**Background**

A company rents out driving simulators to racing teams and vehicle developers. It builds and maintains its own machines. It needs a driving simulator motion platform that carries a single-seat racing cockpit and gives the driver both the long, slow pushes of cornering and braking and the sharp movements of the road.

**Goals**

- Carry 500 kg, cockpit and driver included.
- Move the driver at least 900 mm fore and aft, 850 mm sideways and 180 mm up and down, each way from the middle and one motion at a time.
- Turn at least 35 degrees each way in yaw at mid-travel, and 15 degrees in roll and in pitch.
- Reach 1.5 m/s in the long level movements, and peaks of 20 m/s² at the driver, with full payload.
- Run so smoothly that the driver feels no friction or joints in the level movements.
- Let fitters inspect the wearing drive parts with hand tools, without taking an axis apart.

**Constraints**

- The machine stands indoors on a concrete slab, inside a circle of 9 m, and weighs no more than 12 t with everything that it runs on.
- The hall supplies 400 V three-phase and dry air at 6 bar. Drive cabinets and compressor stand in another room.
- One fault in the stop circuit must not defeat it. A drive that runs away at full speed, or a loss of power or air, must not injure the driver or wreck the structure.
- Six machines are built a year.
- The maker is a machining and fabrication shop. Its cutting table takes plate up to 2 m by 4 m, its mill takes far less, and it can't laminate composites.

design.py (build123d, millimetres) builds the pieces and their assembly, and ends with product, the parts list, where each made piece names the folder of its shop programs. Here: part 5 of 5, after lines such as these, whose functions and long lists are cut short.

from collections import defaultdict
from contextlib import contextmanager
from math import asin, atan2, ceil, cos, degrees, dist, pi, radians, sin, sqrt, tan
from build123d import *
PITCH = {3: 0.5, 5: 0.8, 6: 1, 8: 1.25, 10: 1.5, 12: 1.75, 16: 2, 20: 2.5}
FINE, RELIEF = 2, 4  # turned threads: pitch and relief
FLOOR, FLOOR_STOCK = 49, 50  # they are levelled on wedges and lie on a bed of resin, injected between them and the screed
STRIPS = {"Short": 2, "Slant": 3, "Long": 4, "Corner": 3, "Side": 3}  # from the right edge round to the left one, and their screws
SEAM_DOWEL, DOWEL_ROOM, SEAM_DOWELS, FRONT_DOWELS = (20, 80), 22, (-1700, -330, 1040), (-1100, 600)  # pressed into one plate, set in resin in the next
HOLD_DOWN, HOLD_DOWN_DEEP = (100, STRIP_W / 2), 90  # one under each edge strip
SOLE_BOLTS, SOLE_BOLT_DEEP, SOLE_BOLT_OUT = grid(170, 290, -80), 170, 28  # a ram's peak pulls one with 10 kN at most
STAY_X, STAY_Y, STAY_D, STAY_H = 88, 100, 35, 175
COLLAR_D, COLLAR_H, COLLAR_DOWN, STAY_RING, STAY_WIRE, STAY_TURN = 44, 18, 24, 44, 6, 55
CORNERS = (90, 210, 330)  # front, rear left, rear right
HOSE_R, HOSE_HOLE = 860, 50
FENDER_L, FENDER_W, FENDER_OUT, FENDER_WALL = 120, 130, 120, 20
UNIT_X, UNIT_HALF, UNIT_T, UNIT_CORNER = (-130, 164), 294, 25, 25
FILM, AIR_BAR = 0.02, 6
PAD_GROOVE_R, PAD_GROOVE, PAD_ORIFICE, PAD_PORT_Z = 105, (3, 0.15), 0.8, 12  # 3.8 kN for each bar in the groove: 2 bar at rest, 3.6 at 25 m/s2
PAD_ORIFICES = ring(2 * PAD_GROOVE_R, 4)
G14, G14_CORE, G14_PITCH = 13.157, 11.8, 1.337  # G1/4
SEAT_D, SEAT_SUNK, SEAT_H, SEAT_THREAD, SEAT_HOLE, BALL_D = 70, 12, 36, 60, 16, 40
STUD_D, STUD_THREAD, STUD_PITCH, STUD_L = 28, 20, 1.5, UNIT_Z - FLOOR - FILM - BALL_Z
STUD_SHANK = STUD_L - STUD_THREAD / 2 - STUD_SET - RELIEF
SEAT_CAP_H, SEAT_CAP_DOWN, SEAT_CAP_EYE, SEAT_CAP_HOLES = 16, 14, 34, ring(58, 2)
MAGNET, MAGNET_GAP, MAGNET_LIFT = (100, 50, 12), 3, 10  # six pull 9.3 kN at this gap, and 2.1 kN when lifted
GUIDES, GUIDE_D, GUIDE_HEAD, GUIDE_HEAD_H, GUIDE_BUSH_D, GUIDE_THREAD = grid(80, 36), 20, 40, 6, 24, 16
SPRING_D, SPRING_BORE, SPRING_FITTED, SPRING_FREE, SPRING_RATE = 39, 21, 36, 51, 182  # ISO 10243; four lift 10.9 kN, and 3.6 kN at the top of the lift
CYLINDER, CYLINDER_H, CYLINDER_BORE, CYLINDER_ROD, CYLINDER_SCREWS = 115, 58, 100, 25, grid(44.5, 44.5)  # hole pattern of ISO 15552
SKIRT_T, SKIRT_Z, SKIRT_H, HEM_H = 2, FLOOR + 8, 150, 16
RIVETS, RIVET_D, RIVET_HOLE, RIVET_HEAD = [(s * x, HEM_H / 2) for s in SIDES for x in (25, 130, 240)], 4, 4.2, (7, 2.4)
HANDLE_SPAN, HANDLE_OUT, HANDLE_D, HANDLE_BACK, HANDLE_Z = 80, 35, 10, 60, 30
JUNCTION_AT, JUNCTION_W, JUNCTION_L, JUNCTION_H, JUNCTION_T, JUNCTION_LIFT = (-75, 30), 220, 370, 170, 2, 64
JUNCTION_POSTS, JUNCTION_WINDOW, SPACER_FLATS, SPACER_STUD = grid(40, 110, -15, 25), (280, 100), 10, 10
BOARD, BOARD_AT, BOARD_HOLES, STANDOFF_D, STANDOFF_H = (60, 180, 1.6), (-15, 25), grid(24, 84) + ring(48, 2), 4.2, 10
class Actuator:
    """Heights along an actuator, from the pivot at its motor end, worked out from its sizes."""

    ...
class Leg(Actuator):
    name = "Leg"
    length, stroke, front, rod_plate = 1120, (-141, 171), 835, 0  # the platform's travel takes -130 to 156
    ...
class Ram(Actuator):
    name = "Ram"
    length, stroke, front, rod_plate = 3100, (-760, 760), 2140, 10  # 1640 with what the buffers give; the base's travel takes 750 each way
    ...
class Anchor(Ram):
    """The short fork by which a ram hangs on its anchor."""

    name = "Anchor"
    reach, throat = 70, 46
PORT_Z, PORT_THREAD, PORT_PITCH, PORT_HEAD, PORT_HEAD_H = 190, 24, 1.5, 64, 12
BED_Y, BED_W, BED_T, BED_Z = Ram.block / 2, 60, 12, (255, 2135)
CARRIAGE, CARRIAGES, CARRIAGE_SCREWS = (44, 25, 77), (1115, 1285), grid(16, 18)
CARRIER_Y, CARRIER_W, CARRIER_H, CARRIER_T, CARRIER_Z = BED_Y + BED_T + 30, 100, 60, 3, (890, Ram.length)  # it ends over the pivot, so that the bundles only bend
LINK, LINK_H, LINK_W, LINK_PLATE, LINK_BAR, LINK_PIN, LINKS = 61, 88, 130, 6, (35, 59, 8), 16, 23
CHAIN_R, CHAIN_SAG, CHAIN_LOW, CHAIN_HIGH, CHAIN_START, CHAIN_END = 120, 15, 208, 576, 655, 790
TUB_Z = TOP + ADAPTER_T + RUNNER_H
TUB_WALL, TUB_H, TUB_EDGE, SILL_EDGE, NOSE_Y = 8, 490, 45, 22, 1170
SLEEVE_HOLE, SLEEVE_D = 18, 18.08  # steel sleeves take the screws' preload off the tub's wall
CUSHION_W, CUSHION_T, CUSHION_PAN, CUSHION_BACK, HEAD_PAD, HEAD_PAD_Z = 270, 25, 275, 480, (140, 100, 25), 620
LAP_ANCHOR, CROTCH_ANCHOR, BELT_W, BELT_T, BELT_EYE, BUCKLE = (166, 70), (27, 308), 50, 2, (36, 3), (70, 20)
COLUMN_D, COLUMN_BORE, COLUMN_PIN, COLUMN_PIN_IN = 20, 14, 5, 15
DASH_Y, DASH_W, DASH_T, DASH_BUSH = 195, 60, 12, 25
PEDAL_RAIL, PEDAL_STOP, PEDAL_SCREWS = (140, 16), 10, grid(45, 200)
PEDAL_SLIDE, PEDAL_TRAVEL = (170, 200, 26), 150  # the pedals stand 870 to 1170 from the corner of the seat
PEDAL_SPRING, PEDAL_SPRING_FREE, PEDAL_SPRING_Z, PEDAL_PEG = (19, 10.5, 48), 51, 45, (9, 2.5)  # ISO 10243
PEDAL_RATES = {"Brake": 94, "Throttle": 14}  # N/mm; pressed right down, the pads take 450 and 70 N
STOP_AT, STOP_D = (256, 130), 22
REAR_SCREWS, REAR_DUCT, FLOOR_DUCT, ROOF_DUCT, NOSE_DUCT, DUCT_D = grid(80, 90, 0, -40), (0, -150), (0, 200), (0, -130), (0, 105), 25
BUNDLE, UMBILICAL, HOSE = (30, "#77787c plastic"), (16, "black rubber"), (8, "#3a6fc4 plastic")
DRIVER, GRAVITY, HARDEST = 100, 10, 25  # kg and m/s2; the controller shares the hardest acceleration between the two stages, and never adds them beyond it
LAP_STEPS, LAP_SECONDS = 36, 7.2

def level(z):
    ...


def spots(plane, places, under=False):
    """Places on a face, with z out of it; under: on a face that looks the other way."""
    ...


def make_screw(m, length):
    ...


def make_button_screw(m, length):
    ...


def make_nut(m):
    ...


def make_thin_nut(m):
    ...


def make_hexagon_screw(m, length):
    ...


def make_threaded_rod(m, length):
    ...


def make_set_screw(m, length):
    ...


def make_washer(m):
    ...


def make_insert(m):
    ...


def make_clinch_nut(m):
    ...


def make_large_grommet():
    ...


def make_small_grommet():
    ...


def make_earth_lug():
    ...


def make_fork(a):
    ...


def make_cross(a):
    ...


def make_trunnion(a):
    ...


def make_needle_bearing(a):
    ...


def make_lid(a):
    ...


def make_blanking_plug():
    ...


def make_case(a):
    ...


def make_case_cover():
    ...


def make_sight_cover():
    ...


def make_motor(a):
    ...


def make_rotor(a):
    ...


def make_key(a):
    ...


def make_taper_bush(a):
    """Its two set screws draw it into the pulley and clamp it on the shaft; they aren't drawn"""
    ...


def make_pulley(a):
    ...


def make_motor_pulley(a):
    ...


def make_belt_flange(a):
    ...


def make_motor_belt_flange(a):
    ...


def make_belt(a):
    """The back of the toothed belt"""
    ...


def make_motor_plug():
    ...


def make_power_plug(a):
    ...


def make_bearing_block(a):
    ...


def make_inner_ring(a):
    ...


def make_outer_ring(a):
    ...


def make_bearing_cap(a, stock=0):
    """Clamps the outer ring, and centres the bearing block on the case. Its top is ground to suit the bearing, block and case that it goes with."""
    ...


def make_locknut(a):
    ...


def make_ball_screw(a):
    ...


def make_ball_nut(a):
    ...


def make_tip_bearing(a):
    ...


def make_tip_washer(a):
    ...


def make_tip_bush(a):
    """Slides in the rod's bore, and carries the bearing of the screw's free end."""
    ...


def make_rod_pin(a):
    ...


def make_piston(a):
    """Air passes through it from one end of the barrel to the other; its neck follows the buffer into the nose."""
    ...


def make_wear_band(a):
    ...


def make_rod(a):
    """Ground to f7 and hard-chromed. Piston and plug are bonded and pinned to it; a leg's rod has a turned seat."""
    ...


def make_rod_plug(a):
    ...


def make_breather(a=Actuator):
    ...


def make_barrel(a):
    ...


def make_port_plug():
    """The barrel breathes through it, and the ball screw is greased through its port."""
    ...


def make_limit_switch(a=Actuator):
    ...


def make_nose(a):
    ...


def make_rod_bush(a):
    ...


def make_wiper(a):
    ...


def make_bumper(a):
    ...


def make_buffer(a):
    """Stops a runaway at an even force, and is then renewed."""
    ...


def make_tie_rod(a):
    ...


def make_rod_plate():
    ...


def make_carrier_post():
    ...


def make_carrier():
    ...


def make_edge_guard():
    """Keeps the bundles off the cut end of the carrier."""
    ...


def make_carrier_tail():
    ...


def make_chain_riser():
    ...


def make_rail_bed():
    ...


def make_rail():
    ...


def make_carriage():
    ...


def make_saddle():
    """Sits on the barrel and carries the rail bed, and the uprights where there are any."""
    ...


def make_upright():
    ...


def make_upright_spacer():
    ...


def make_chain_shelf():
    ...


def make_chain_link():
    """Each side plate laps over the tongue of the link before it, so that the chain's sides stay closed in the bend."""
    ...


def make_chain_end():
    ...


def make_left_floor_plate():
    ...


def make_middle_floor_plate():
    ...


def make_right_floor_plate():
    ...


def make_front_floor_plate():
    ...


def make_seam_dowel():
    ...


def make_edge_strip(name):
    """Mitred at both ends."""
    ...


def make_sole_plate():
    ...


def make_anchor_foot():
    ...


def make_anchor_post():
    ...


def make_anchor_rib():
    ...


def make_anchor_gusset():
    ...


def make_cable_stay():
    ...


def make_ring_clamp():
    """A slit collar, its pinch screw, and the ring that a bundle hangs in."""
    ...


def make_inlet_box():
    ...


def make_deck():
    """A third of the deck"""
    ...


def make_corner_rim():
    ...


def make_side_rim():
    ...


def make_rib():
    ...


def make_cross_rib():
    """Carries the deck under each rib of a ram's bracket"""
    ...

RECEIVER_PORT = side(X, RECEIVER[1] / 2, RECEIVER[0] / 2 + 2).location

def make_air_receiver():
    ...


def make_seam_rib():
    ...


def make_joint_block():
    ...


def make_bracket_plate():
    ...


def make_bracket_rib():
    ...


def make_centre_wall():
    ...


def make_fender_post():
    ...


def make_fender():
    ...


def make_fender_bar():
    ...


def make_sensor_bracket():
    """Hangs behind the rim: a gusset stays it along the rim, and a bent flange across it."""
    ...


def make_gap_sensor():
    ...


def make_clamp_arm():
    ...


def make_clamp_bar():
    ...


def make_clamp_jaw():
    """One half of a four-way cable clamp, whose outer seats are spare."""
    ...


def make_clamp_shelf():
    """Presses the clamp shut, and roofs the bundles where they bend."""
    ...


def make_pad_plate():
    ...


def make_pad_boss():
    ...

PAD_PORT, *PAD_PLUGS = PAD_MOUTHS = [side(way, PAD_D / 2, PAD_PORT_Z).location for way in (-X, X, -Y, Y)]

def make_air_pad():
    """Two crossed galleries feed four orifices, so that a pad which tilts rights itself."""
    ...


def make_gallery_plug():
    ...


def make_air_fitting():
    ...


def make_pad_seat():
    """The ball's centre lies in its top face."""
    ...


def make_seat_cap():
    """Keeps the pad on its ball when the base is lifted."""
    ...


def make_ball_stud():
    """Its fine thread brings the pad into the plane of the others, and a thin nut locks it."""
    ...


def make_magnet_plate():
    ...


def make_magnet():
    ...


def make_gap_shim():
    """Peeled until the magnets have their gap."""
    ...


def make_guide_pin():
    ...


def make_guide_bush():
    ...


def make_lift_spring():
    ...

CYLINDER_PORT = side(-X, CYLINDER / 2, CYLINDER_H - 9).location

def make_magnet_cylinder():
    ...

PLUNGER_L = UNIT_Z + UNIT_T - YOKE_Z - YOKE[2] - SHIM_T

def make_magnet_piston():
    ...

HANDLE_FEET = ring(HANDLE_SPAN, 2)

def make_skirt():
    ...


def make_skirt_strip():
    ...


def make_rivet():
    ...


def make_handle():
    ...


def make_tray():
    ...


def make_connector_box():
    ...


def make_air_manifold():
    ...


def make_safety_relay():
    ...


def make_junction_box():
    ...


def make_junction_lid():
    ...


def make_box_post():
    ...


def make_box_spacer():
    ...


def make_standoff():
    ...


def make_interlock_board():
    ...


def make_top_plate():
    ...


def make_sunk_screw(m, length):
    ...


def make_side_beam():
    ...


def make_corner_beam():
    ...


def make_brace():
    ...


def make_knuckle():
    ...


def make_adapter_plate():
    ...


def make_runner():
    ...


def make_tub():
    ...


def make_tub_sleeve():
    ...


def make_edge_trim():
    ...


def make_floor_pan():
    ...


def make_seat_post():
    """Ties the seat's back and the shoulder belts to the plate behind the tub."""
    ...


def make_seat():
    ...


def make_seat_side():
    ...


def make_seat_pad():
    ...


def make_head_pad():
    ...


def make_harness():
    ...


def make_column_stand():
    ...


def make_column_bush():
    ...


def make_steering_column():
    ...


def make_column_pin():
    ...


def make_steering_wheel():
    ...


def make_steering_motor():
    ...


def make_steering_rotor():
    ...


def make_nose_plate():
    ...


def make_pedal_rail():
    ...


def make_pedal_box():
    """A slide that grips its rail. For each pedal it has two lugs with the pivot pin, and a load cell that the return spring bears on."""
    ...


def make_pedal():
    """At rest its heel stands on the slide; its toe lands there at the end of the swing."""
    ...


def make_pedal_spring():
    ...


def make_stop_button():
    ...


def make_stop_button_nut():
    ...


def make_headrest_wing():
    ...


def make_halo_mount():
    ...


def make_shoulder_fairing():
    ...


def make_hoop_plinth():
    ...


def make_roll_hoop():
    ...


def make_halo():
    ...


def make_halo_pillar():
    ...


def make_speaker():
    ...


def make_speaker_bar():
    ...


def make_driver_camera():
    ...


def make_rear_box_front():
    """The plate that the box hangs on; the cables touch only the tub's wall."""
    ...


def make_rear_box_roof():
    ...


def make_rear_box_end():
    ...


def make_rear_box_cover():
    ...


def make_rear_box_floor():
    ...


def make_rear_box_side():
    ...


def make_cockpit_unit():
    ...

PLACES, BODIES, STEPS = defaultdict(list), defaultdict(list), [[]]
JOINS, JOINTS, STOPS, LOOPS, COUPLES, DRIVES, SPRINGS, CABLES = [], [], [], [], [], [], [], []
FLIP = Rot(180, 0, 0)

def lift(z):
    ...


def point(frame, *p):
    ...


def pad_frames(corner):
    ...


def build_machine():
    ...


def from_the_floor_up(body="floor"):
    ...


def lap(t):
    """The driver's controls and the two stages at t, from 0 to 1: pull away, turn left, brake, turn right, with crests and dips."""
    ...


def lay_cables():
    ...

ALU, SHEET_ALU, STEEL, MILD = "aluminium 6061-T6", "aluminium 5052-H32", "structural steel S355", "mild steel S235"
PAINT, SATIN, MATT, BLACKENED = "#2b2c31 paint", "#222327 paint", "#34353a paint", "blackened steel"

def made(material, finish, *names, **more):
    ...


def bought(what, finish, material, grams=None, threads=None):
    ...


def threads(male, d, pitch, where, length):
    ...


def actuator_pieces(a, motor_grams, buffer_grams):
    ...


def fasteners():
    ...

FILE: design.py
def other_pieces():
    chain = f"plastic drag chain, pitch {LINK}, {LINK_W} x {LINK_H}, radius {CHAIN_R}, with end brackets"
    cylinder = f"short-stroke air cylinder with extended rod, bore {CYLINDER_BORE}, stroke {MAGNET_LIFT}"
    feedback = "direct-drive steering servo motor 48 V, 8 N m rated, 24 N m peak, with absolute encoder"
    pedals = f"load-cell pedal set with throttle and brake, 24 V, on a slide of {2 * PEDAL_TRAVEL} with its own brake"

    def plug(size, pitch, amperes, grams):
        return bought(f"keyed right-angle servo plug M{size} x {pitch}, {amperes} A, with cable clamp", "nickel", "zinc", grams,
                      threads(False, size, pitch, [lift(Actuator.socket_h + 1)], Actuator.socket_h + 1))

    def hex_spacer(length):
        return bought(f"hexagon spacer M6 x {length}, male and female", "zinc steel", "steel", None,
                      threads(True, 6, 1, [lift(0)], SPACER_STUD) + threads(False, 6, 1, [lift(length)], SPACER_STUD + 4))

    return {
        **made(MILD, "steel", "Left floor plate", "Middle floor plate", "Right floor plate", "Front floor plate"),
        **made(MILD, "#77736a paint", *(f"{name} edge strip" for name in STRIPS)),
        **made("alloy steel 42CrMo4", BLACKENED, "Anchor fork"),
        **made(STEEL, PAINT, "Sole plate", "Anchor foot", "Anchor post", "Anchor rib", "Anchor gusset", "Cable stay", "Deck", "Corner rim", "Side rim", "Rib", "Seam rib", "Cross rib",
               "Pad boss", "Bracket plate", "Bracket rib", "Centre wall", "Fender post", "Pad plate", "Sensor bracket", "Clamp arm", "Clamp bar"),
        **made(MILD, "zinc steel", "Fender bar", "Magnet plate"),
        **made("steel DC01", PAINT, "Skirt", "Skirt strip", "Junction box", "Junction lid"),
        **made(ALU, SATIN, "Joint block", "Knuckle", "Saddle", "Rail bed", "Upright", "Chain shelf", "Chain riser", "Rod plate", "Case cover", "Sight cover", "Tray", "Speaker bar"),
        **made(ALU, "aluminium", "Air pad", "Clamp shelf", "Upright spacer", "Seat post"),
        **made(ALU, MATT, "Carrier", "Carrier post", "Carrier tail", "Top plate", "Side beam", "Corner beam", "Brace", "Adapter plate", "Runner", "Floor pan", "Column stand",
               "Nose plate", "Rear box front"),
        **made(SHEET_ALU, MATT, "Seat", "Seat side", "Rear box roof", "Rear box end", "Rear box cover", "Rear box floor", "Rear box side"),
        **made(MILD, PAINT, "Halo"),
        **made("stainless steel 304", "stainless steel", "Steering column"),
        **made("PA6", MATT, "Tub"),
        **made("PA12", MATT, "Headrest wing", "Halo mount", "Shoulder fairing", "Hoop plinth", "Roll hoop", "Halo pillar"),
        **made("alloy steel 42CrMo4", BLACKENED, "Pad seat", threads=threads(True, SEAT_THREAD, FINE, [lift(0)], SEAT_CAP_DOWN - 2)),
        **made("steel C45", BLACKENED, "Seat cap", threads=threads(False, SEAT_THREAD, FINE, [lift(1)], SEAT_CAP_DOWN + RELIEF + 1)),
        **made("alloy steel 42CrMo4", BLACKENED, "Ball stud", threads=threads(True, STUD_THREAD, STUD_PITCH, [lift(STUD_L + UNIT_T)], STUD_L + UNIT_T - STUD_SHANK - RELIEF)),
        **made("alloy steel 42CrMo4", BLACKENED, "Guide pin", threads=threads(True, 10, PITCH[10], [lift(-3)], GUIDE_THREAD - 3)),
        **made("FR4", "green plastic", "Interlock board"),
        "Seam dowel": {"bought": "ISO2338 {}x{}".format(*SEAM_DOWEL)},
        # The two kinds of anchor are drawn down to the face of the concrete only
        "Foundation bolt": bought(f"bonded anchor stud M20, class 8.8, set {SOLE_BOLT_DEEP} deep in the concrete", "zinc steel", "steel", None, threads(True, 20, PITCH[20], [lift(0)], SOLE_BOLT_OUT)),
        "Floor anchor": bought(f"countersunk concrete anchor, size 10, set {HOLD_DOWN_DEEP} deep", "zinc steel", "steel"),
        "Stud nut": {"bought": f"ISO4035 M{STUD_THREAD}x{STUD_PITCH}"},
        "Chain link": bought(chain, "#6f7074 plastic", "PA6"),
        "Chain end": bought(chain, "#6f7074 plastic", "PA6"),
        "Ring clamp": bought(f"slit pipe clamp {STAY_D} with pinch screw and a welded ring of {STAY_RING}", "zinc steel", "steel"),
        "Clamp jaw": bought(f"half of a four-way cable clamp for cables of {BUNDLE[0]}", "black plastic", "PA6"),
        "Edge guard": bought(f"rectangular rubber grommet for tube {CARRIER_W} x {CARRIER_H}", "black rubber", "rubber EPDM"),
        "Rail": bought(f"profile guide rail, size 20, {BED_Z[1] - BED_Z[0]} long", "steel", "steel"),
        "Carriage": bought("ball carriage for profile rail, size 20", "steel", "steel", 380, threads(False, 5, 0.8, spots(level(CARRIER_Y - BED_Y - BED_T), CARRIAGE_SCREWS), 9)),
        "Motor plug": plug(*Actuator.socket, 30, 120),
        "Leg power plug": plug(*Leg.power_socket, 70, 450),
        "Power plug": plug(*Ram.power_socket, 150, 900),
        "Earth lug": bought("crimp ring terminal M6 for a 10 mm2 earth lead", "nickel", "copper"),
        "Large grommet": bought(f"rubber grommet for a hole of {HOSE_HOLE}", "black rubber", "rubber EPDM"),
        "Small grommet": bought(f"rubber grommet for a hole of {DUCT_D}", "black rubber", "rubber EPDM"),
        "Large washer M8": bought("large washer ISO 7093 for M8", "zinc steel", "steel"),
        "Breather": bought("breather with gauze filter M12 x 1", "brass", "brass", None, threads(True, Actuator.switch, 1, [lift(0)], 4)),
        "Limit switch": bought("inductive proximity sensor M12 x 1, 24 V, range 4 mm, normally closed", "nickel", "brass", 30, threads(True, Actuator.switch, 1, [lift(6)], 6)),
        "Gap sensor": bought("inductive distance sensor, 24 V, analogue output", "black plastic", "PBT", 150),
        "Set screw M8x6": bought("hexagon socket set screw M8 x 6", BLACKENED, "steel", None, threads(True, 8, PITCH[8], [lift(0)], 6)),
        "Blanking plug": bought(f"push-in blanking plug {Leg.peep}", "black rubber", "rubber EPDM"),
        "Port plug": bought(f"fluted breather and filler plug M{PORT_THREAD} x {PORT_PITCH}", "black plastic", "PA6", None, threads(True, PORT_THREAD, PORT_PITCH, [lift(0)], 5)),
        "Inlet box": bought("terminal enclosure 400 V 300 A, with 150 A terminals for a ram, 70 A terminals for each leg, and G1/2 air inlet", "black paint", "steel", 6000),
        "Connector box": bought("heavy-duty connector housing 400 V 140 A with keyed hybrid inserts, 70 A for each leg", "#b9b7ad paint", "aluminium", 700),
        "Air manifold": bought("air manifold with check valve at its inlet and two-channel pressure switch, 24 V, opening under 5.5 bar", "aluminium", "aluminium", 800),
        "Air receiver": bought("air receiver 3 litres, 16 bar, with foot", "black paint", "steel", 2800, threads(False, G14, G14_PITCH, [RECEIVER_PORT], 9)),
        "Safety relay": bought("two-channel safety relay 24 V 4 W, category 4, with cross-short detection, monitored manual reset, and two instant and two delayed force-guided contacts",
                               "#9a9c9e plastic", "PA6", 350),
        "Air fitting": bought("push-in air fitting G1/4 for 8 mm hose", "nickel", "brass", None, threads(True, G14, G14_PITCH, [lift(0)], 7)),
        "Magnet cylinder": bought(cylinder, "aluminium", "aluminium", 1500, threads(False, 10, PITCH[10], spots(level(0), CYLINDER_SCREWS, under=True), 17)
                                  + threads(False, G14, G14_PITCH, [CYLINDER_PORT], 9)),
        "Magnet piston": bought(cylinder, "chrome", "steel", 850, threads(False, 12, PITCH[12], [lift(-PLUNGER_L) * FLIP], 22)),
        "Magnet": bought("neodymium block magnet N42, {} x {} x {}".format(*MAGNET), "nickel", "steel", 450),
        "Lift spring": bought(f"medium-load die spring ISO 10243 for a rod of {GUIDE_D}, free length {SPRING_FREE}, {SPRING_RATE} N/mm", "#2a55b0 paint", "spring steel", 130),
        "Gap shim": bought("laminated peel-off shim", "steel", "steel"),
        "Gallery plug": bought("socket pipe plug G1/4 with thread sealant", "nickel", "brass", None, threads(True, G14, G14_PITCH, [lift(0)], 8)),
        "Guide bush": bought(f"sintered bronze bush {GUIDE_D} x {GUIDE_BUSH_D} x {UNIT_T}", "bronze", "bronze"),
        "Fender": bought(f"hollow D fender {FENDER_W} x {FENDER_OUT}, cut and drilled", "#3c3d40 plastic", "rubber EPDM"),
        "Handle": bought(f"bow handle {HANDLE_SPAN}, tapped M5", "black paint", "aluminium", None, threads(False, 5, 0.8, spots(level(0), HANDLE_FEET, under=True), 10)),
        "Box spacer": hex_spacer(JUNCTION_LIFT),
        "Box post": hex_spacer(JUNCTION_H - 2 * JUNCTION_T),
        "Rivet": {"bought": f"RIVET {RIVET_D}x{2 * SKIRT_T}"},
        "Standoff": {"bought": f"STANDOFF M3x{STANDOFF_H}"},
        "Column pin": {"bought": f"ISO2338 {COLUMN_PIN}x{COLUMN_D}"},
        "Column bush": bought(f"sintered bronze bush {COLUMN_D} x {DASH_BUSH} x {DASH_T}", "bronze", "bronze"),
        "Steering motor": bought(feedback, "black paint", "steel", 5500),
        "Steering rotor": bought(feedback, "steel", "steel", 2000),
        "Steering wheel": bought("formula steering wheel 280 with stub shaft", "black plastic", "aluminium", 1400),
        "Pedal rail": bought(pedals, "aluminium", "aluminium", 2500, threads(False, 8, 1.25, spots(level(0), PEDAL_SCREWS, under=True), PEDAL_RAIL[1] - 1)),
        "Pedal box": bought(pedals, "aluminium", "aluminium", 2500),
        "Pedal": bought(pedals, "aluminium", "aluminium"),
        **{f"{name} spring": bought(f"die spring ISO 10243 for a rod of 10, free length {PEDAL_SPRING_FREE}, {rate} N/mm", "steel", "spring steel", 30) for name, rate in PEDAL_RATES.items()},
        "Harness": bought(f"six-point racing harness, webbing {BELT_W}, with bolt-on eyes and a two-contact buckle switch", "#8c1f1a plastic", "PA6", 1800),
        "Seat pad": bought(f"cloth-covered foam pad for a racing seat, {CUSHION_T} thick", "#1c1c1f plastic", "foam"),
        "Head pad": bought("cloth-covered foam head pad for a racing seat", "#1c1c1f plastic", "foam"),
        "Edge trim": bought(f"rubber edge trim for a wall of {TUB_WALL}, cut to length", "black rubber", "rubber EPDM"),
        "Tub sleeve": bought(f"knurled compression limiter for M8, {TUB_WALL} long, for a hole of {SLEEVE_HOLE}", "zinc steel", "steel"),
        "Stop button": bought("emergency stop button 22 mm, two normally closed contacts, 24 V", "#c0281e plastic", "PA6", 60, threads(True, STOP_D, 1, [lift(0)], 16)),
        "Stop button nut": bought("ring nut M22 x 1", "black plastic", "PA6", None, threads(False, STOP_D, 1, [lift(6)], 6)),
        "Speaker": bought("compact loudspeaker 8 ohm 30 W with M8 insert", "#45464b plastic", "ABS", 1100, threads(False, 8, 1.25, [FLIP], 16)),
        "Driver camera": bought("camera 5 V 2 W on an adhesive foot", "black plastic", "ABS", 200),
        "Cockpit unit": bought("cockpit I/O unit 48 V with steering drive and four-channel amplifier", "#55565b paint", "aluminium", 9000),
    }


def copies(name, piece):
    return [frame * piece for frame in PLACES[name]]


if __name__ == "__main__":
    build_machine()
    lay_cables()
    assembly = Compound(children=[
        *copies("Right floor plate", make_right_floor_plate()),  # Right floor plate
        *copies("Middle floor plate", make_middle_floor_plate()),  # Middle floor plate
        *copies("Left floor plate", make_left_floor_plate()),  # Left floor plate
        *copies("Seam dowel", make_seam_dowel()),  # Seam dowel
        *copies("Front floor plate", make_front_floor_plate()),  # Front floor plate
        *copies("Floor anchor", make_sunk_screw(10, FLOOR)),  # Floor anchor
        *copies("Foundation bolt", make_threaded_rod(20, FLOOR + SOLE_BOLT_OUT)),  # Foundation bolt
        *copies("Slant edge strip", make_edge_strip("Slant")),  # Slant edge strip
        *copies("Long edge strip", make_edge_strip("Long")),  # Long edge strip
        *copies("Corner edge strip", make_edge_strip("Corner")),  # Corner edge strip
        *copies("Side edge strip", make_edge_strip("Side")),  # Side edge strip
        *copies("Short edge strip", make_edge_strip("Short")),  # Short edge strip
        *copies("Sole plate", make_sole_plate()),  # Sole plate
        *copies("Earth lug", make_earth_lug()),  # Earth lug
        *copies("Anchor foot", make_anchor_foot()),  # Anchor foot
        *copies("Anchor post", make_anchor_post()),  # Anchor post
        *copies("Anchor rib", make_anchor_rib()),  # Anchor rib
        *copies("Anchor gusset", make_anchor_gusset()),  # Anchor gusset
        *copies("Anchor fork", make_fork(Anchor)),  # Anchor fork
        *copies("Cable stay", make_cable_stay()),  # Cable stay
        *copies("Ring clamp", make_ring_clamp()),  # Ring clamp
        *copies("Large grommet", make_large_grommet()),  # Large grommet
        *copies("Inlet box", make_inlet_box()),  # Inlet box
        *copies("Ram fork", make_fork(Ram)),  # Ram fork
        *copies("Deck", make_deck()),  # Deck
        *copies("Pad boss", make_pad_boss()),  # Pad boss
        *copies("Rib", make_rib()),  # Rib
        *copies("Seam rib", make_seam_rib()),  # Seam rib
        *copies("Cross rib", make_cross_rib()),  # Cross rib
        *copies("Air receiver", make_air_receiver()),  # Air receiver
        *copies("Corner rim", make_corner_rim()),  # Corner rim
        *copies("Side rim", make_side_rim()),  # Side rim
        *copies("Bracket plate", make_bracket_plate()),  # Bracket plate
        *copies("Bracket rib", make_bracket_rib()),  # Bracket rib
        *copies("Centre wall", make_centre_wall()),  # Centre wall
        *copies("Fender post", make_fender_post()),  # Fender post
        *copies("Joint block", make_joint_block()),  # Joint block
        *copies("Pad plate", make_pad_plate()),  # Pad plate
        *copies("Guide bush", make_guide_bush()),  # Guide bush
        *copies("Magnet cylinder", make_magnet_cylinder()),  # Magnet cylinder
        *copies("Magnet piston", make_magnet_piston()),  # Magnet piston
        *copies("Air fitting", make_air_fitting()),  # Air fitting
        *copies("Gap shim", make_gap_shim()),  # Gap shim
        *copies("Magnet plate", make_magnet_plate()),  # Magnet plate
        *copies("Magnet", make_magnet()),  # Magnet
        *copies("Lift spring", make_lift_spring()),  # Lift spring
        *copies("Guide pin", make_guide_pin()),  # Guide pin
        *copies("Air pad", make_air_pad()),  # Air pad
        *copies("Pad seat", make_pad_seat()),  # Pad seat
        *copies("Ball stud", make_ball_stud()),  # Ball stud
        *copies("Seat cap", make_seat_cap()),  # Seat cap
        *copies("Stud nut", make_thin_nut(STUD_THREAD)),  # Stud nut
        *copies("Gallery plug", make_gallery_plug()),  # Gallery plug
        *copies("Skirt", make_skirt()),  # Skirt
        *copies("Skirt strip", make_skirt_strip()),  # Skirt strip
        *copies("Rivet", make_rivet()),  # Rivet
        *copies("Handle", make_handle()),  # Handle
        *copies("Fender", make_fender()),  # Fender
        *copies("Fender bar", make_fender_bar()),  # Fender bar
        *copies("Sensor bracket", make_sensor_bracket()),  # Sensor bracket
        *copies("Gap sensor", make_gap_sensor()),  # Gap sensor
        *copies("Clamp arm", make_clamp_arm()),  # Clamp arm
        *copies("Clamp bar", make_clamp_bar()),  # Clamp bar
        *copies("Clamp jaw", make_clamp_jaw()),  # Clamp jaw
        *copies("Clamp shelf", make_clamp_shelf()),  # Clamp shelf
        *copies("Leg fork", make_fork(Leg)),  # Leg fork
        *copies("Tray", make_tray()),  # Tray
        *copies("Air manifold", make_air_manifold()),  # Air manifold
        *copies("Connector box", make_connector_box()),  # Connector box
        *copies("Box spacer", make_box_spacer()),  # Box spacer
        *copies("Junction box", make_junction_box()),  # Junction box
        *copies("Standoff", make_standoff()),  # Standoff
        *copies("Interlock board", make_interlock_board()),  # Interlock board
        *copies("Safety relay", make_safety_relay()),  # Safety relay
        *copies("Box post", make_box_post()),  # Box post
        *copies("Junction lid", make_junction_lid()),  # Junction lid
        *copies("Ram ball screw", make_ball_screw(Ram)),  # Ram ball screw
        *copies("Ram ball nut", make_ball_nut(Ram)),  # Ram ball nut
        *copies("Ram piston", make_piston(Ram)),  # Ram piston
        *copies("Ram wear band", make_wear_band(Ram)),  # Ram wear band
        *copies("Ram tip bush", make_tip_bush(Ram)),  # Ram tip bush
        *copies("Ram tip bearing", make_tip_bearing(Ram)),  # Ram tip bearing
        *copies("Ram tip washer", make_tip_washer(Ram)),  # Ram tip washer
        *copies("Ram rod", make_rod(Ram)),  # Ram rod
        *copies("Ram rod plug", make_rod_plug(Ram)),  # Ram rod plug
        *copies("Ram rod pin", make_rod_pin(Ram)),  # Ram rod pin
        *copies("Ram buffer", make_buffer(Ram)),  # Ram buffer
        *copies("Ram bearing block", make_bearing_block(Ram)),  # Ram bearing block
        *copies("Ram bumper", make_bumper(Ram)),  # Ram bumper
        *copies("Ram outer ring", make_outer_ring(Ram)),  # Ram outer ring
        *copies("Ram inner ring", make_inner_ring(Ram)),  # Ram inner ring
        *copies("Ram locknut", make_locknut(Ram)),  # Ram locknut
        *copies("Ram bearing cap", make_bearing_cap(Ram)),  # Ram bearing cap
        *copies("Ram key", make_key(Ram)),  # Ram key
        *copies("Ram barrel", make_barrel(Ram)),  # Ram barrel
        *copies("Saddle", make_saddle()),  # Saddle
        *copies("Ram nose", make_nose(Ram)),  # Ram nose
        *copies("Ram rod bush", make_rod_bush(Ram)),  # Ram rod bush
        *copies("Ram wiper", make_wiper(Ram)),  # Ram wiper
        *copies("Ram tie rod", make_tie_rod(Ram)),  # Ram tie rod
        *copies("Limit switch", make_limit_switch()),  # Limit switch
        *copies("Port plug", make_port_plug()),  # Port plug
        *copies("Ram case", make_case(Ram)),  # Ram case
        *copies("Ram motor", make_motor(Ram)),  # Ram motor
        *copies("Ram rotor", make_rotor(Ram)),  # Ram rotor
        *copies("Power plug", make_power_plug(Ram)),  # Power plug
        *copies("Leg power plug", make_power_plug(Leg)),  # Leg power plug
        *copies("Motor plug", make_motor_plug()),  # Motor plug
        *copies("Ram motor pulley", make_motor_pulley(Ram)),  # Ram motor pulley
        *copies("Ram pulley", make_pulley(Ram)),  # Ram pulley
        *copies("Ram taper bush", make_taper_bush(Ram)),  # Ram taper bush
        *copies("Ram belt", make_belt(Ram)),  # Ram belt
        *copies("Ram motor belt flange", make_motor_belt_flange(Ram)),  # Ram motor belt flange
        *copies("Ram belt flange", make_belt_flange(Ram)),  # Ram belt flange
        *copies("Ram lid", make_lid(Ram)),  # Ram lid
        *copies("Blanking plug", make_blanking_plug()),  # Blanking plug
        *copies("Case cover", make_case_cover()),  # Case cover
        *copies("Sight cover", make_sight_cover()),  # Sight cover
        *copies("Rail bed", make_rail_bed()),  # Rail bed
        *copies("Rail", make_rail()),  # Rail
        *copies("Carriage", make_carriage()),  # Carriage
        *copies("Carrier", make_carrier()),  # Carrier
        *copies("Carrier post", make_carrier_post()),  # Carrier post
        *copies("Carrier tail", make_carrier_tail()),  # Carrier tail
        *copies("Edge guard", make_edge_guard()),  # Edge guard
        *copies("Upright", make_upright()),  # Upright
        *copies("Chain shelf", make_chain_shelf()),  # Chain shelf
        *copies("Upright spacer", make_upright_spacer()),  # Upright spacer
        *copies("Ram cross", make_cross(Ram)),  # Ram cross
        *copies("Ram needle bearing", make_needle_bearing(Ram)),  # Ram needle bearing
        *copies("Ram trunnion", make_trunnion(Ram)),  # Ram trunnion
        *copies("Chain riser", make_chain_riser()),  # Chain riser
        *copies("Chain end", make_chain_end()),  # Chain end
        *copies("Chain link", make_chain_link()),  # Chain link
        *copies("Rod plate", make_rod_plate()),  # Rod plate
        *copies("Leg ball screw", make_ball_screw(Leg)),  # Leg ball screw
        *copies("Leg ball nut", make_ball_nut(Leg)),  # Leg ball nut
        *copies("Leg piston", make_piston(Leg)),  # Leg piston
        *copies("Leg wear band", make_wear_band(Leg)),  # Leg wear band
        *copies("Leg tip bush", make_tip_bush(Leg)),  # Leg tip bush
        *copies("Leg tip bearing", make_tip_bearing(Leg)),  # Leg tip bearing
        *copies("Leg tip washer", make_tip_washer(Leg)),  # Leg tip washer
        *copies("Leg rod", make_rod(Leg)),  # Leg rod
        *copies("Leg rod plug", make_rod_plug(Leg)),  # Leg rod plug
        *copies("Leg rod pin", make_rod_pin(Leg)),  # Leg rod pin
        *copies("Leg buffer", make_buffer(Leg)),  # Leg buffer
        *copies("Leg bearing block", make_bearing_block(Leg)),  # Leg bearing block
        *copies("Leg bumper", make_bumper(Leg)),  # Leg bumper
        *copies("Leg outer ring", make_outer_ring(Leg)),  # Leg outer ring
        *copies("Leg inner ring", make_inner_ring(Leg)),  # Leg inner ring
        *copies("Leg locknut", make_locknut(Leg)),  # Leg locknut
        *copies("Leg bearing cap", make_bearing_cap(Leg)),  # Leg bearing cap
        *copies("Leg key", make_key(Leg)),  # Leg key
        *copies("Leg barrel", make_barrel(Leg)),  # Leg barrel
        *copies("Leg nose", make_nose(Leg)),  # Leg nose
        *copies("Leg rod bush", make_rod_bush(Leg)),  # Leg rod bush
        *copies("Leg wiper", make_wiper(Leg)),  # Leg wiper
        *copies("Leg tie rod", make_tie_rod(Leg)),  # Leg tie rod
        *copies("Breather", make_breather()),  # Breather
        *copies("Leg case", make_case(Leg)),  # Leg case
        *copies("Leg motor", make_motor(Leg)),  # Leg motor
        *copies("Leg rotor", make_rotor(Leg)),  # Leg rotor
        *copies("Leg motor pulley", make_motor_pulley(Leg)),  # Leg motor pulley
        *copies("Leg pulley", make_pulley(Leg)),  # Leg pulley
        *copies("Leg taper bush", make_taper_bush(Leg)),  # Leg taper bush
        *copies("Leg belt", make_belt(Leg)),  # Leg belt
        *copies("Leg motor belt flange", make_motor_belt_flange(Leg)),  # Leg motor belt flange
        *copies("Leg belt flange", make_belt_flange(Leg)),  # Leg belt flange
        *copies("Leg lid", make_lid(Leg)),  # Leg lid
        *copies("Leg cross", make_cross(Leg)),  # Leg cross
        *copies("Leg needle bearing", make_needle_bearing(Leg)),  # Leg needle bearing
        *copies("Leg trunnion", make_trunnion(Leg)),  # Leg trunnion
        *copies("Top plate", make_top_plate()),  # Top plate
        *copies("Side beam", make_side_beam()),  # Side beam
        *copies("Corner beam", make_corner_beam()),  # Corner beam
        *copies("Brace", make_brace()),  # Brace
        *copies("Knuckle", make_knuckle()),  # Knuckle
        *copies("Adapter plate", make_adapter_plate()),  # Adapter plate
        *copies("Runner", make_runner()),  # Runner
        *copies("Tub", make_tub()),  # Tub
        *copies("Pedal box", make_pedal_box()),  # Pedal box
        *copies("Pedal rail", make_pedal_rail()),  # Pedal rail
        *copies("Nose plate", make_nose_plate()),  # Nose plate
        *copies("Tub sleeve", make_tub_sleeve()),  # Tub sleeve
        *copies("Pedal", make_pedal()),  # Pedal
        *copies("Brake spring", make_pedal_spring()),  # Brake spring
        *copies("Throttle spring", make_pedal_spring()),  # Throttle spring
        *copies("Edge trim", make_edge_trim()),  # Edge trim
        *copies("Speaker", make_speaker()),  # Speaker
        *copies("Stop button", make_stop_button()),  # Stop button
        *copies("Stop button nut", make_stop_button_nut()),  # Stop button nut
        *copies("Rear box front", make_rear_box_front()),  # Rear box front
        *copies("Seat post", make_seat_post()),  # Seat post
        *copies("Rear box side", make_rear_box_side()),  # Rear box side
        *copies("Rear box floor", make_rear_box_floor()),  # Rear box floor
        *copies("Small grommet", make_small_grommet()),  # Small grommet
        *copies("Cockpit unit", make_cockpit_unit()),  # Cockpit unit
        *copies("Rear box end", make_rear_box_end()),  # Rear box end
        *copies("Rear box cover", make_rear_box_cover()),  # Rear box cover
        *copies("Rear box roof", make_rear_box_roof()),  # Rear box roof
        *copies("Floor pan", make_floor_pan()),  # Floor pan
        *copies("Column stand", make_column_stand()),  # Column stand
        *copies("Column bush", make_column_bush()),  # Column bush
        *copies("Seat", make_seat()),  # Seat
        *copies("Seat side", make_seat_side()),  # Seat side
        *copies("Seat pad", make_seat_pad()),  # Seat pad
        *copies("Head pad", make_head_pad()),  # Head pad
        *copies("Harness", make_harness()),  # Harness
        *copies("Steering motor", make_steering_motor()),  # Steering motor
        *copies("Steering rotor", make_steering_rotor()),  # Steering rotor
        *copies("Steering column", make_steering_column()),  # Steering column
        *copies("Column pin", make_column_pin()),  # Column pin
        *copies("Steering wheel", make_steering_wheel()),  # Steering wheel
        *copies("Halo", make_halo()),  # Halo
        *copies("Headrest wing", make_headrest_wing()),  # Headrest wing
        *copies("Halo mount", make_halo_mount()),  # Halo mount
        *copies("Shoulder fairing", make_shoulder_fairing()),  # Shoulder fairing
        *copies("Halo pillar", make_halo_pillar()),  # Halo pillar
        *copies("Hoop plinth", make_hoop_plinth()),  # Hoop plinth
        *copies("Roll hoop", make_roll_hoop()),  # Roll hoop
        *copies("Speaker bar", make_speaker_bar()),  # Speaker bar
        *copies("Driver camera", make_driver_camera()),  # Driver camera
        *copies("Button screw M5x10", make_button_screw(5, 10)),  # Button screw M5x10
        *copies("Button screw M5x12", make_button_screw(5, 12)),  # Button screw M5x12
        *copies("Button screw M6x12", make_button_screw(6, 12)),  # Button screw M6x12
        *copies("Button screw M6x25", make_button_screw(6, 25)),  # Button screw M6x25
        *copies("Button screw M8x20", make_button_screw(8, 20)),  # Button screw M8x20
        *copies("Clinch nut M5", make_clinch_nut(5)),  # Clinch nut M5
        *copies("Hexagon screw M6x25", make_hexagon_screw(6, 25)),  # Hexagon screw M6x25
        *copies("Insert M8x12", make_insert(8)),  # Insert M8x12
        *copies("Large washer M8", make_washer(8)),  # Large washer M8
        *copies("Nut M8", make_nut(8)),  # Nut M8
        *copies("Nut M12", make_nut(12)),  # Nut M12
        *copies("Nut M20", make_nut(20)),  # Nut M20
        *copies("Screw M3x6", make_screw(3, 6)),  # Screw M3x6
        *copies("Screw M5x10", make_screw(5, 10)),  # Screw M5x10
        *copies("Screw M5x12", make_screw(5, 12)),  # Screw M5x12
        *copies("Screw M5x20", make_screw(5, 20)),  # Screw M5x20
        *copies("Screw M5x30", make_screw(5, 30)),  # Screw M5x30
        *copies("Screw M6x12", make_screw(6, 12)),  # Screw M6x12
        *copies("Screw M6x16", make_screw(6, 16)),  # Screw M6x16
        *copies("Screw M6x20", make_screw(6, 20)),  # Screw M6x20
        *copies("Screw M6x40", make_screw(6, 40)),  # Screw M6x40
        *copies("Screw M6x70", make_screw(6, 70)),  # Screw M6x70
        *copies("Screw M8x20", make_screw(8, 20)),  # Screw M8x20
        *copies("Screw M8x25", make_screw(8, 25)),  # Screw M8x25
        *copies("Screw M8x30", make_screw(8, 30)),  # Screw M8x30
        *copies("Screw M8x35", make_screw(8, 35)),  # Screw M8x35
        *copies("Screw M8x50", make_screw(8, 50)),  # Screw M8x50
        *copies("Screw M10x20", make_screw(10, 20)),  # Screw M10x20
        *copies("Screw M10x25", make_screw(10, 25)),  # Screw M10x25
        *copies("Screw M10x30", make_screw(10, 30)),  # Screw M10x30
        *copies("Screw M10x40", make_screw(10, 40)),  # Screw M10x40
        *copies("Screw M12x25", make_screw(12, 25)),  # Screw M12x25
        *copies("Screw M12x35", make_screw(12, 35)),  # Screw M12x35
        *copies("Screw M12x40", make_screw(12, 40)),  # Screw M12x40
        *copies("Screw M12x45", make_screw(12, 45)),  # Screw M12x45
        *copies("Screw M12x50", make_screw(12, 50)),  # Screw M12x50
        *copies("Screw M20x55", make_screw(20, 55)),  # Screw M20x55

        *copies("Set screw M8x6", make_set_screw(8, 6)),  # Set screw M8x6
        *copies("Sunk screw M10x35", make_sunk_screw(10, 35)),  # Sunk screw M10x35
        *copies("Washer M20", make_washer(20)),  # Washer M20
    ])

    product = {
        "name": "Nine-actuator driving simulator motion platform",
        "yearly": 6,
        "pieces": {**actuator_pieces(Leg, 14000, 27), **actuator_pieces(Ram, 52000, 100), **other_pieces(), **fasteners()},
        "bodies": dict(BODIES),
        "joins": JOINS,
        "joints": from_the_floor_up(),
        "stops": STOPS,
        "loops": LOOPS,
        "couples": COUPLES,
        "springs": SPRINGS,
        "drives": DRIVES,
        # The piston holds a ram's rod by its outside, and the tip bush slides in its bore: the two run true, so that nut and bush stay in line.
        "tolerances": {"Ram rod": {"datums": [[Ram.rod / 2, 0, Ram.rod_l / 2]],
                                   "features": [{"at": [Ram.rod_bore / 2, 0, Ram.rod_l / 2], "size": "H8", "position": 0.04}]},
                       "Ram tip bush": {"features": [{"at": [(Ram.rod_bore - Ram.tip_play) / 2, 0, Ram.tip_l / 2], "size": "js7"}]}},
        "tools": [{"on": "Top plate-1", "at": [0, 0, TUB_Z + TUB_H / 2], "payload_kg": 500}],
        # The drive cabinet and the compressor stand in another room; all rails end at the inlet boxes behind the anchors.
        # 400 V, fused 3 x 100 A, from the cabinet's nine servo drives, which allow the peaks for one second:
        #   each ram motor, 36 A rated and 110 A peak: 4 x 10 mm2 with a brake pair, from 150 A terminals in its inlet box to a 150 A plug
        #   each leg motor, 12 A rated and 40 A peak: 4 x 2.5 mm2 with a brake pair, by a bundle in a drag chain and a 70 A insert to a 70 A plug
        #   an inlet box passes a ram and four legs at most: 270 A peak
        #   earth: the fourth core of each motor's lead, and leads of 10 mm2 to screws of their own on the sole plates and the base
        # 24 V, fused 20 A, from the cabinet's supply:
        #   nine brakes, 1 A each, on their drives' brake outputs; nine encoders, each by its own cable to its drive
        #   eighteen limit switches, to their drives' limit inputs; three gap sensors, to the controller's analogue inputs
        #   the interlock board, fused 1 A, feeds the safety relay, and leads each of its two channels through a contact of its own in the
        #   cockpit's stop button, the harness buckle, the pressure switch, and the desk's stop button and the gate switch
        #   the relay drops on an open or crossed channel and stays off until the desk's reset button is pressed and let go; its instant
        #   contacts make all ten drives brake, and 0.5 s later its delayed ones open both their torque-off inputs, which sets the brakes
        # Toward the end of a stroke each drive's safety monitor allows only the speed from which it still stops: from 170 mm off on a ram,
        #   35 on a leg. The limit switches back that up. A leg's buffers take a runaway at full speed without either; a ram's are still too short for it while the motor pushes.
        # 48 V, fused 20 A, from the cabinet's supply, by the umbilical to the cockpit unit:
        #   steering motor, 18 A peak, by one hybrid cable; pedals, camera and four loudspeakers; stop button and buckle pass through
        # Air, 6 bar, by a bundle through a check valve to the manifold, and on to six pads and three magnet cylinders: 800 litres a minute.
        #   No electric valve lies in its way. If the supply fails, three receivers float the base for a second; the brakes stop it in half of that.
        # Three bundles hold the leads of two legs each, the fourth the air and the cockpit's supply; each is drawn as one cable
        # Hoses and sensor leads end on the faces of the bought boxes, whose small sockets aren't drawn
        "cables": CABLES,
        "order": STEPS[0],
        "show": [{"move": lap(k / LAP_STEPS), "seconds": LAP_SECONDS / LAP_STEPS, "steady": True} for k in range(1, LAP_STEPS + 1)],
        "stands": False,
        "mounted": [copy for copy in BODIES["floor"] if "floor plate" in copy or copy.startswith(("Sole plate", "Foundation bolt"))],  # levelled, bolted down and grouted
        "carries": [{"on": ["Seat-1"], "newtons": DRIVER * (GRAVITY + HARDEST)}, {"on": ["Seat-1"], "newtons": DRIVER * (HARDEST - GRAVITY), "way": [0, 0, 1]},
                    {"on": ["Seat-1", "Seat side-2"], "newtons": DRIVER * HARDEST, "way": [1, 0, 0]}],
        "spec": {
            "grams": 10000000,
            "volts": 400,
            "flows": [{"of": "air", "bar": AIR_BAR, "in": point(pad * PAD_PORT, 0, 0, 16), "out": point(pad, *PAD_ORIFICES[0], 1), "bore": PAD_ORIFICE}
                      for pad in pad_frames(CORNERS[0])],
        },
    }
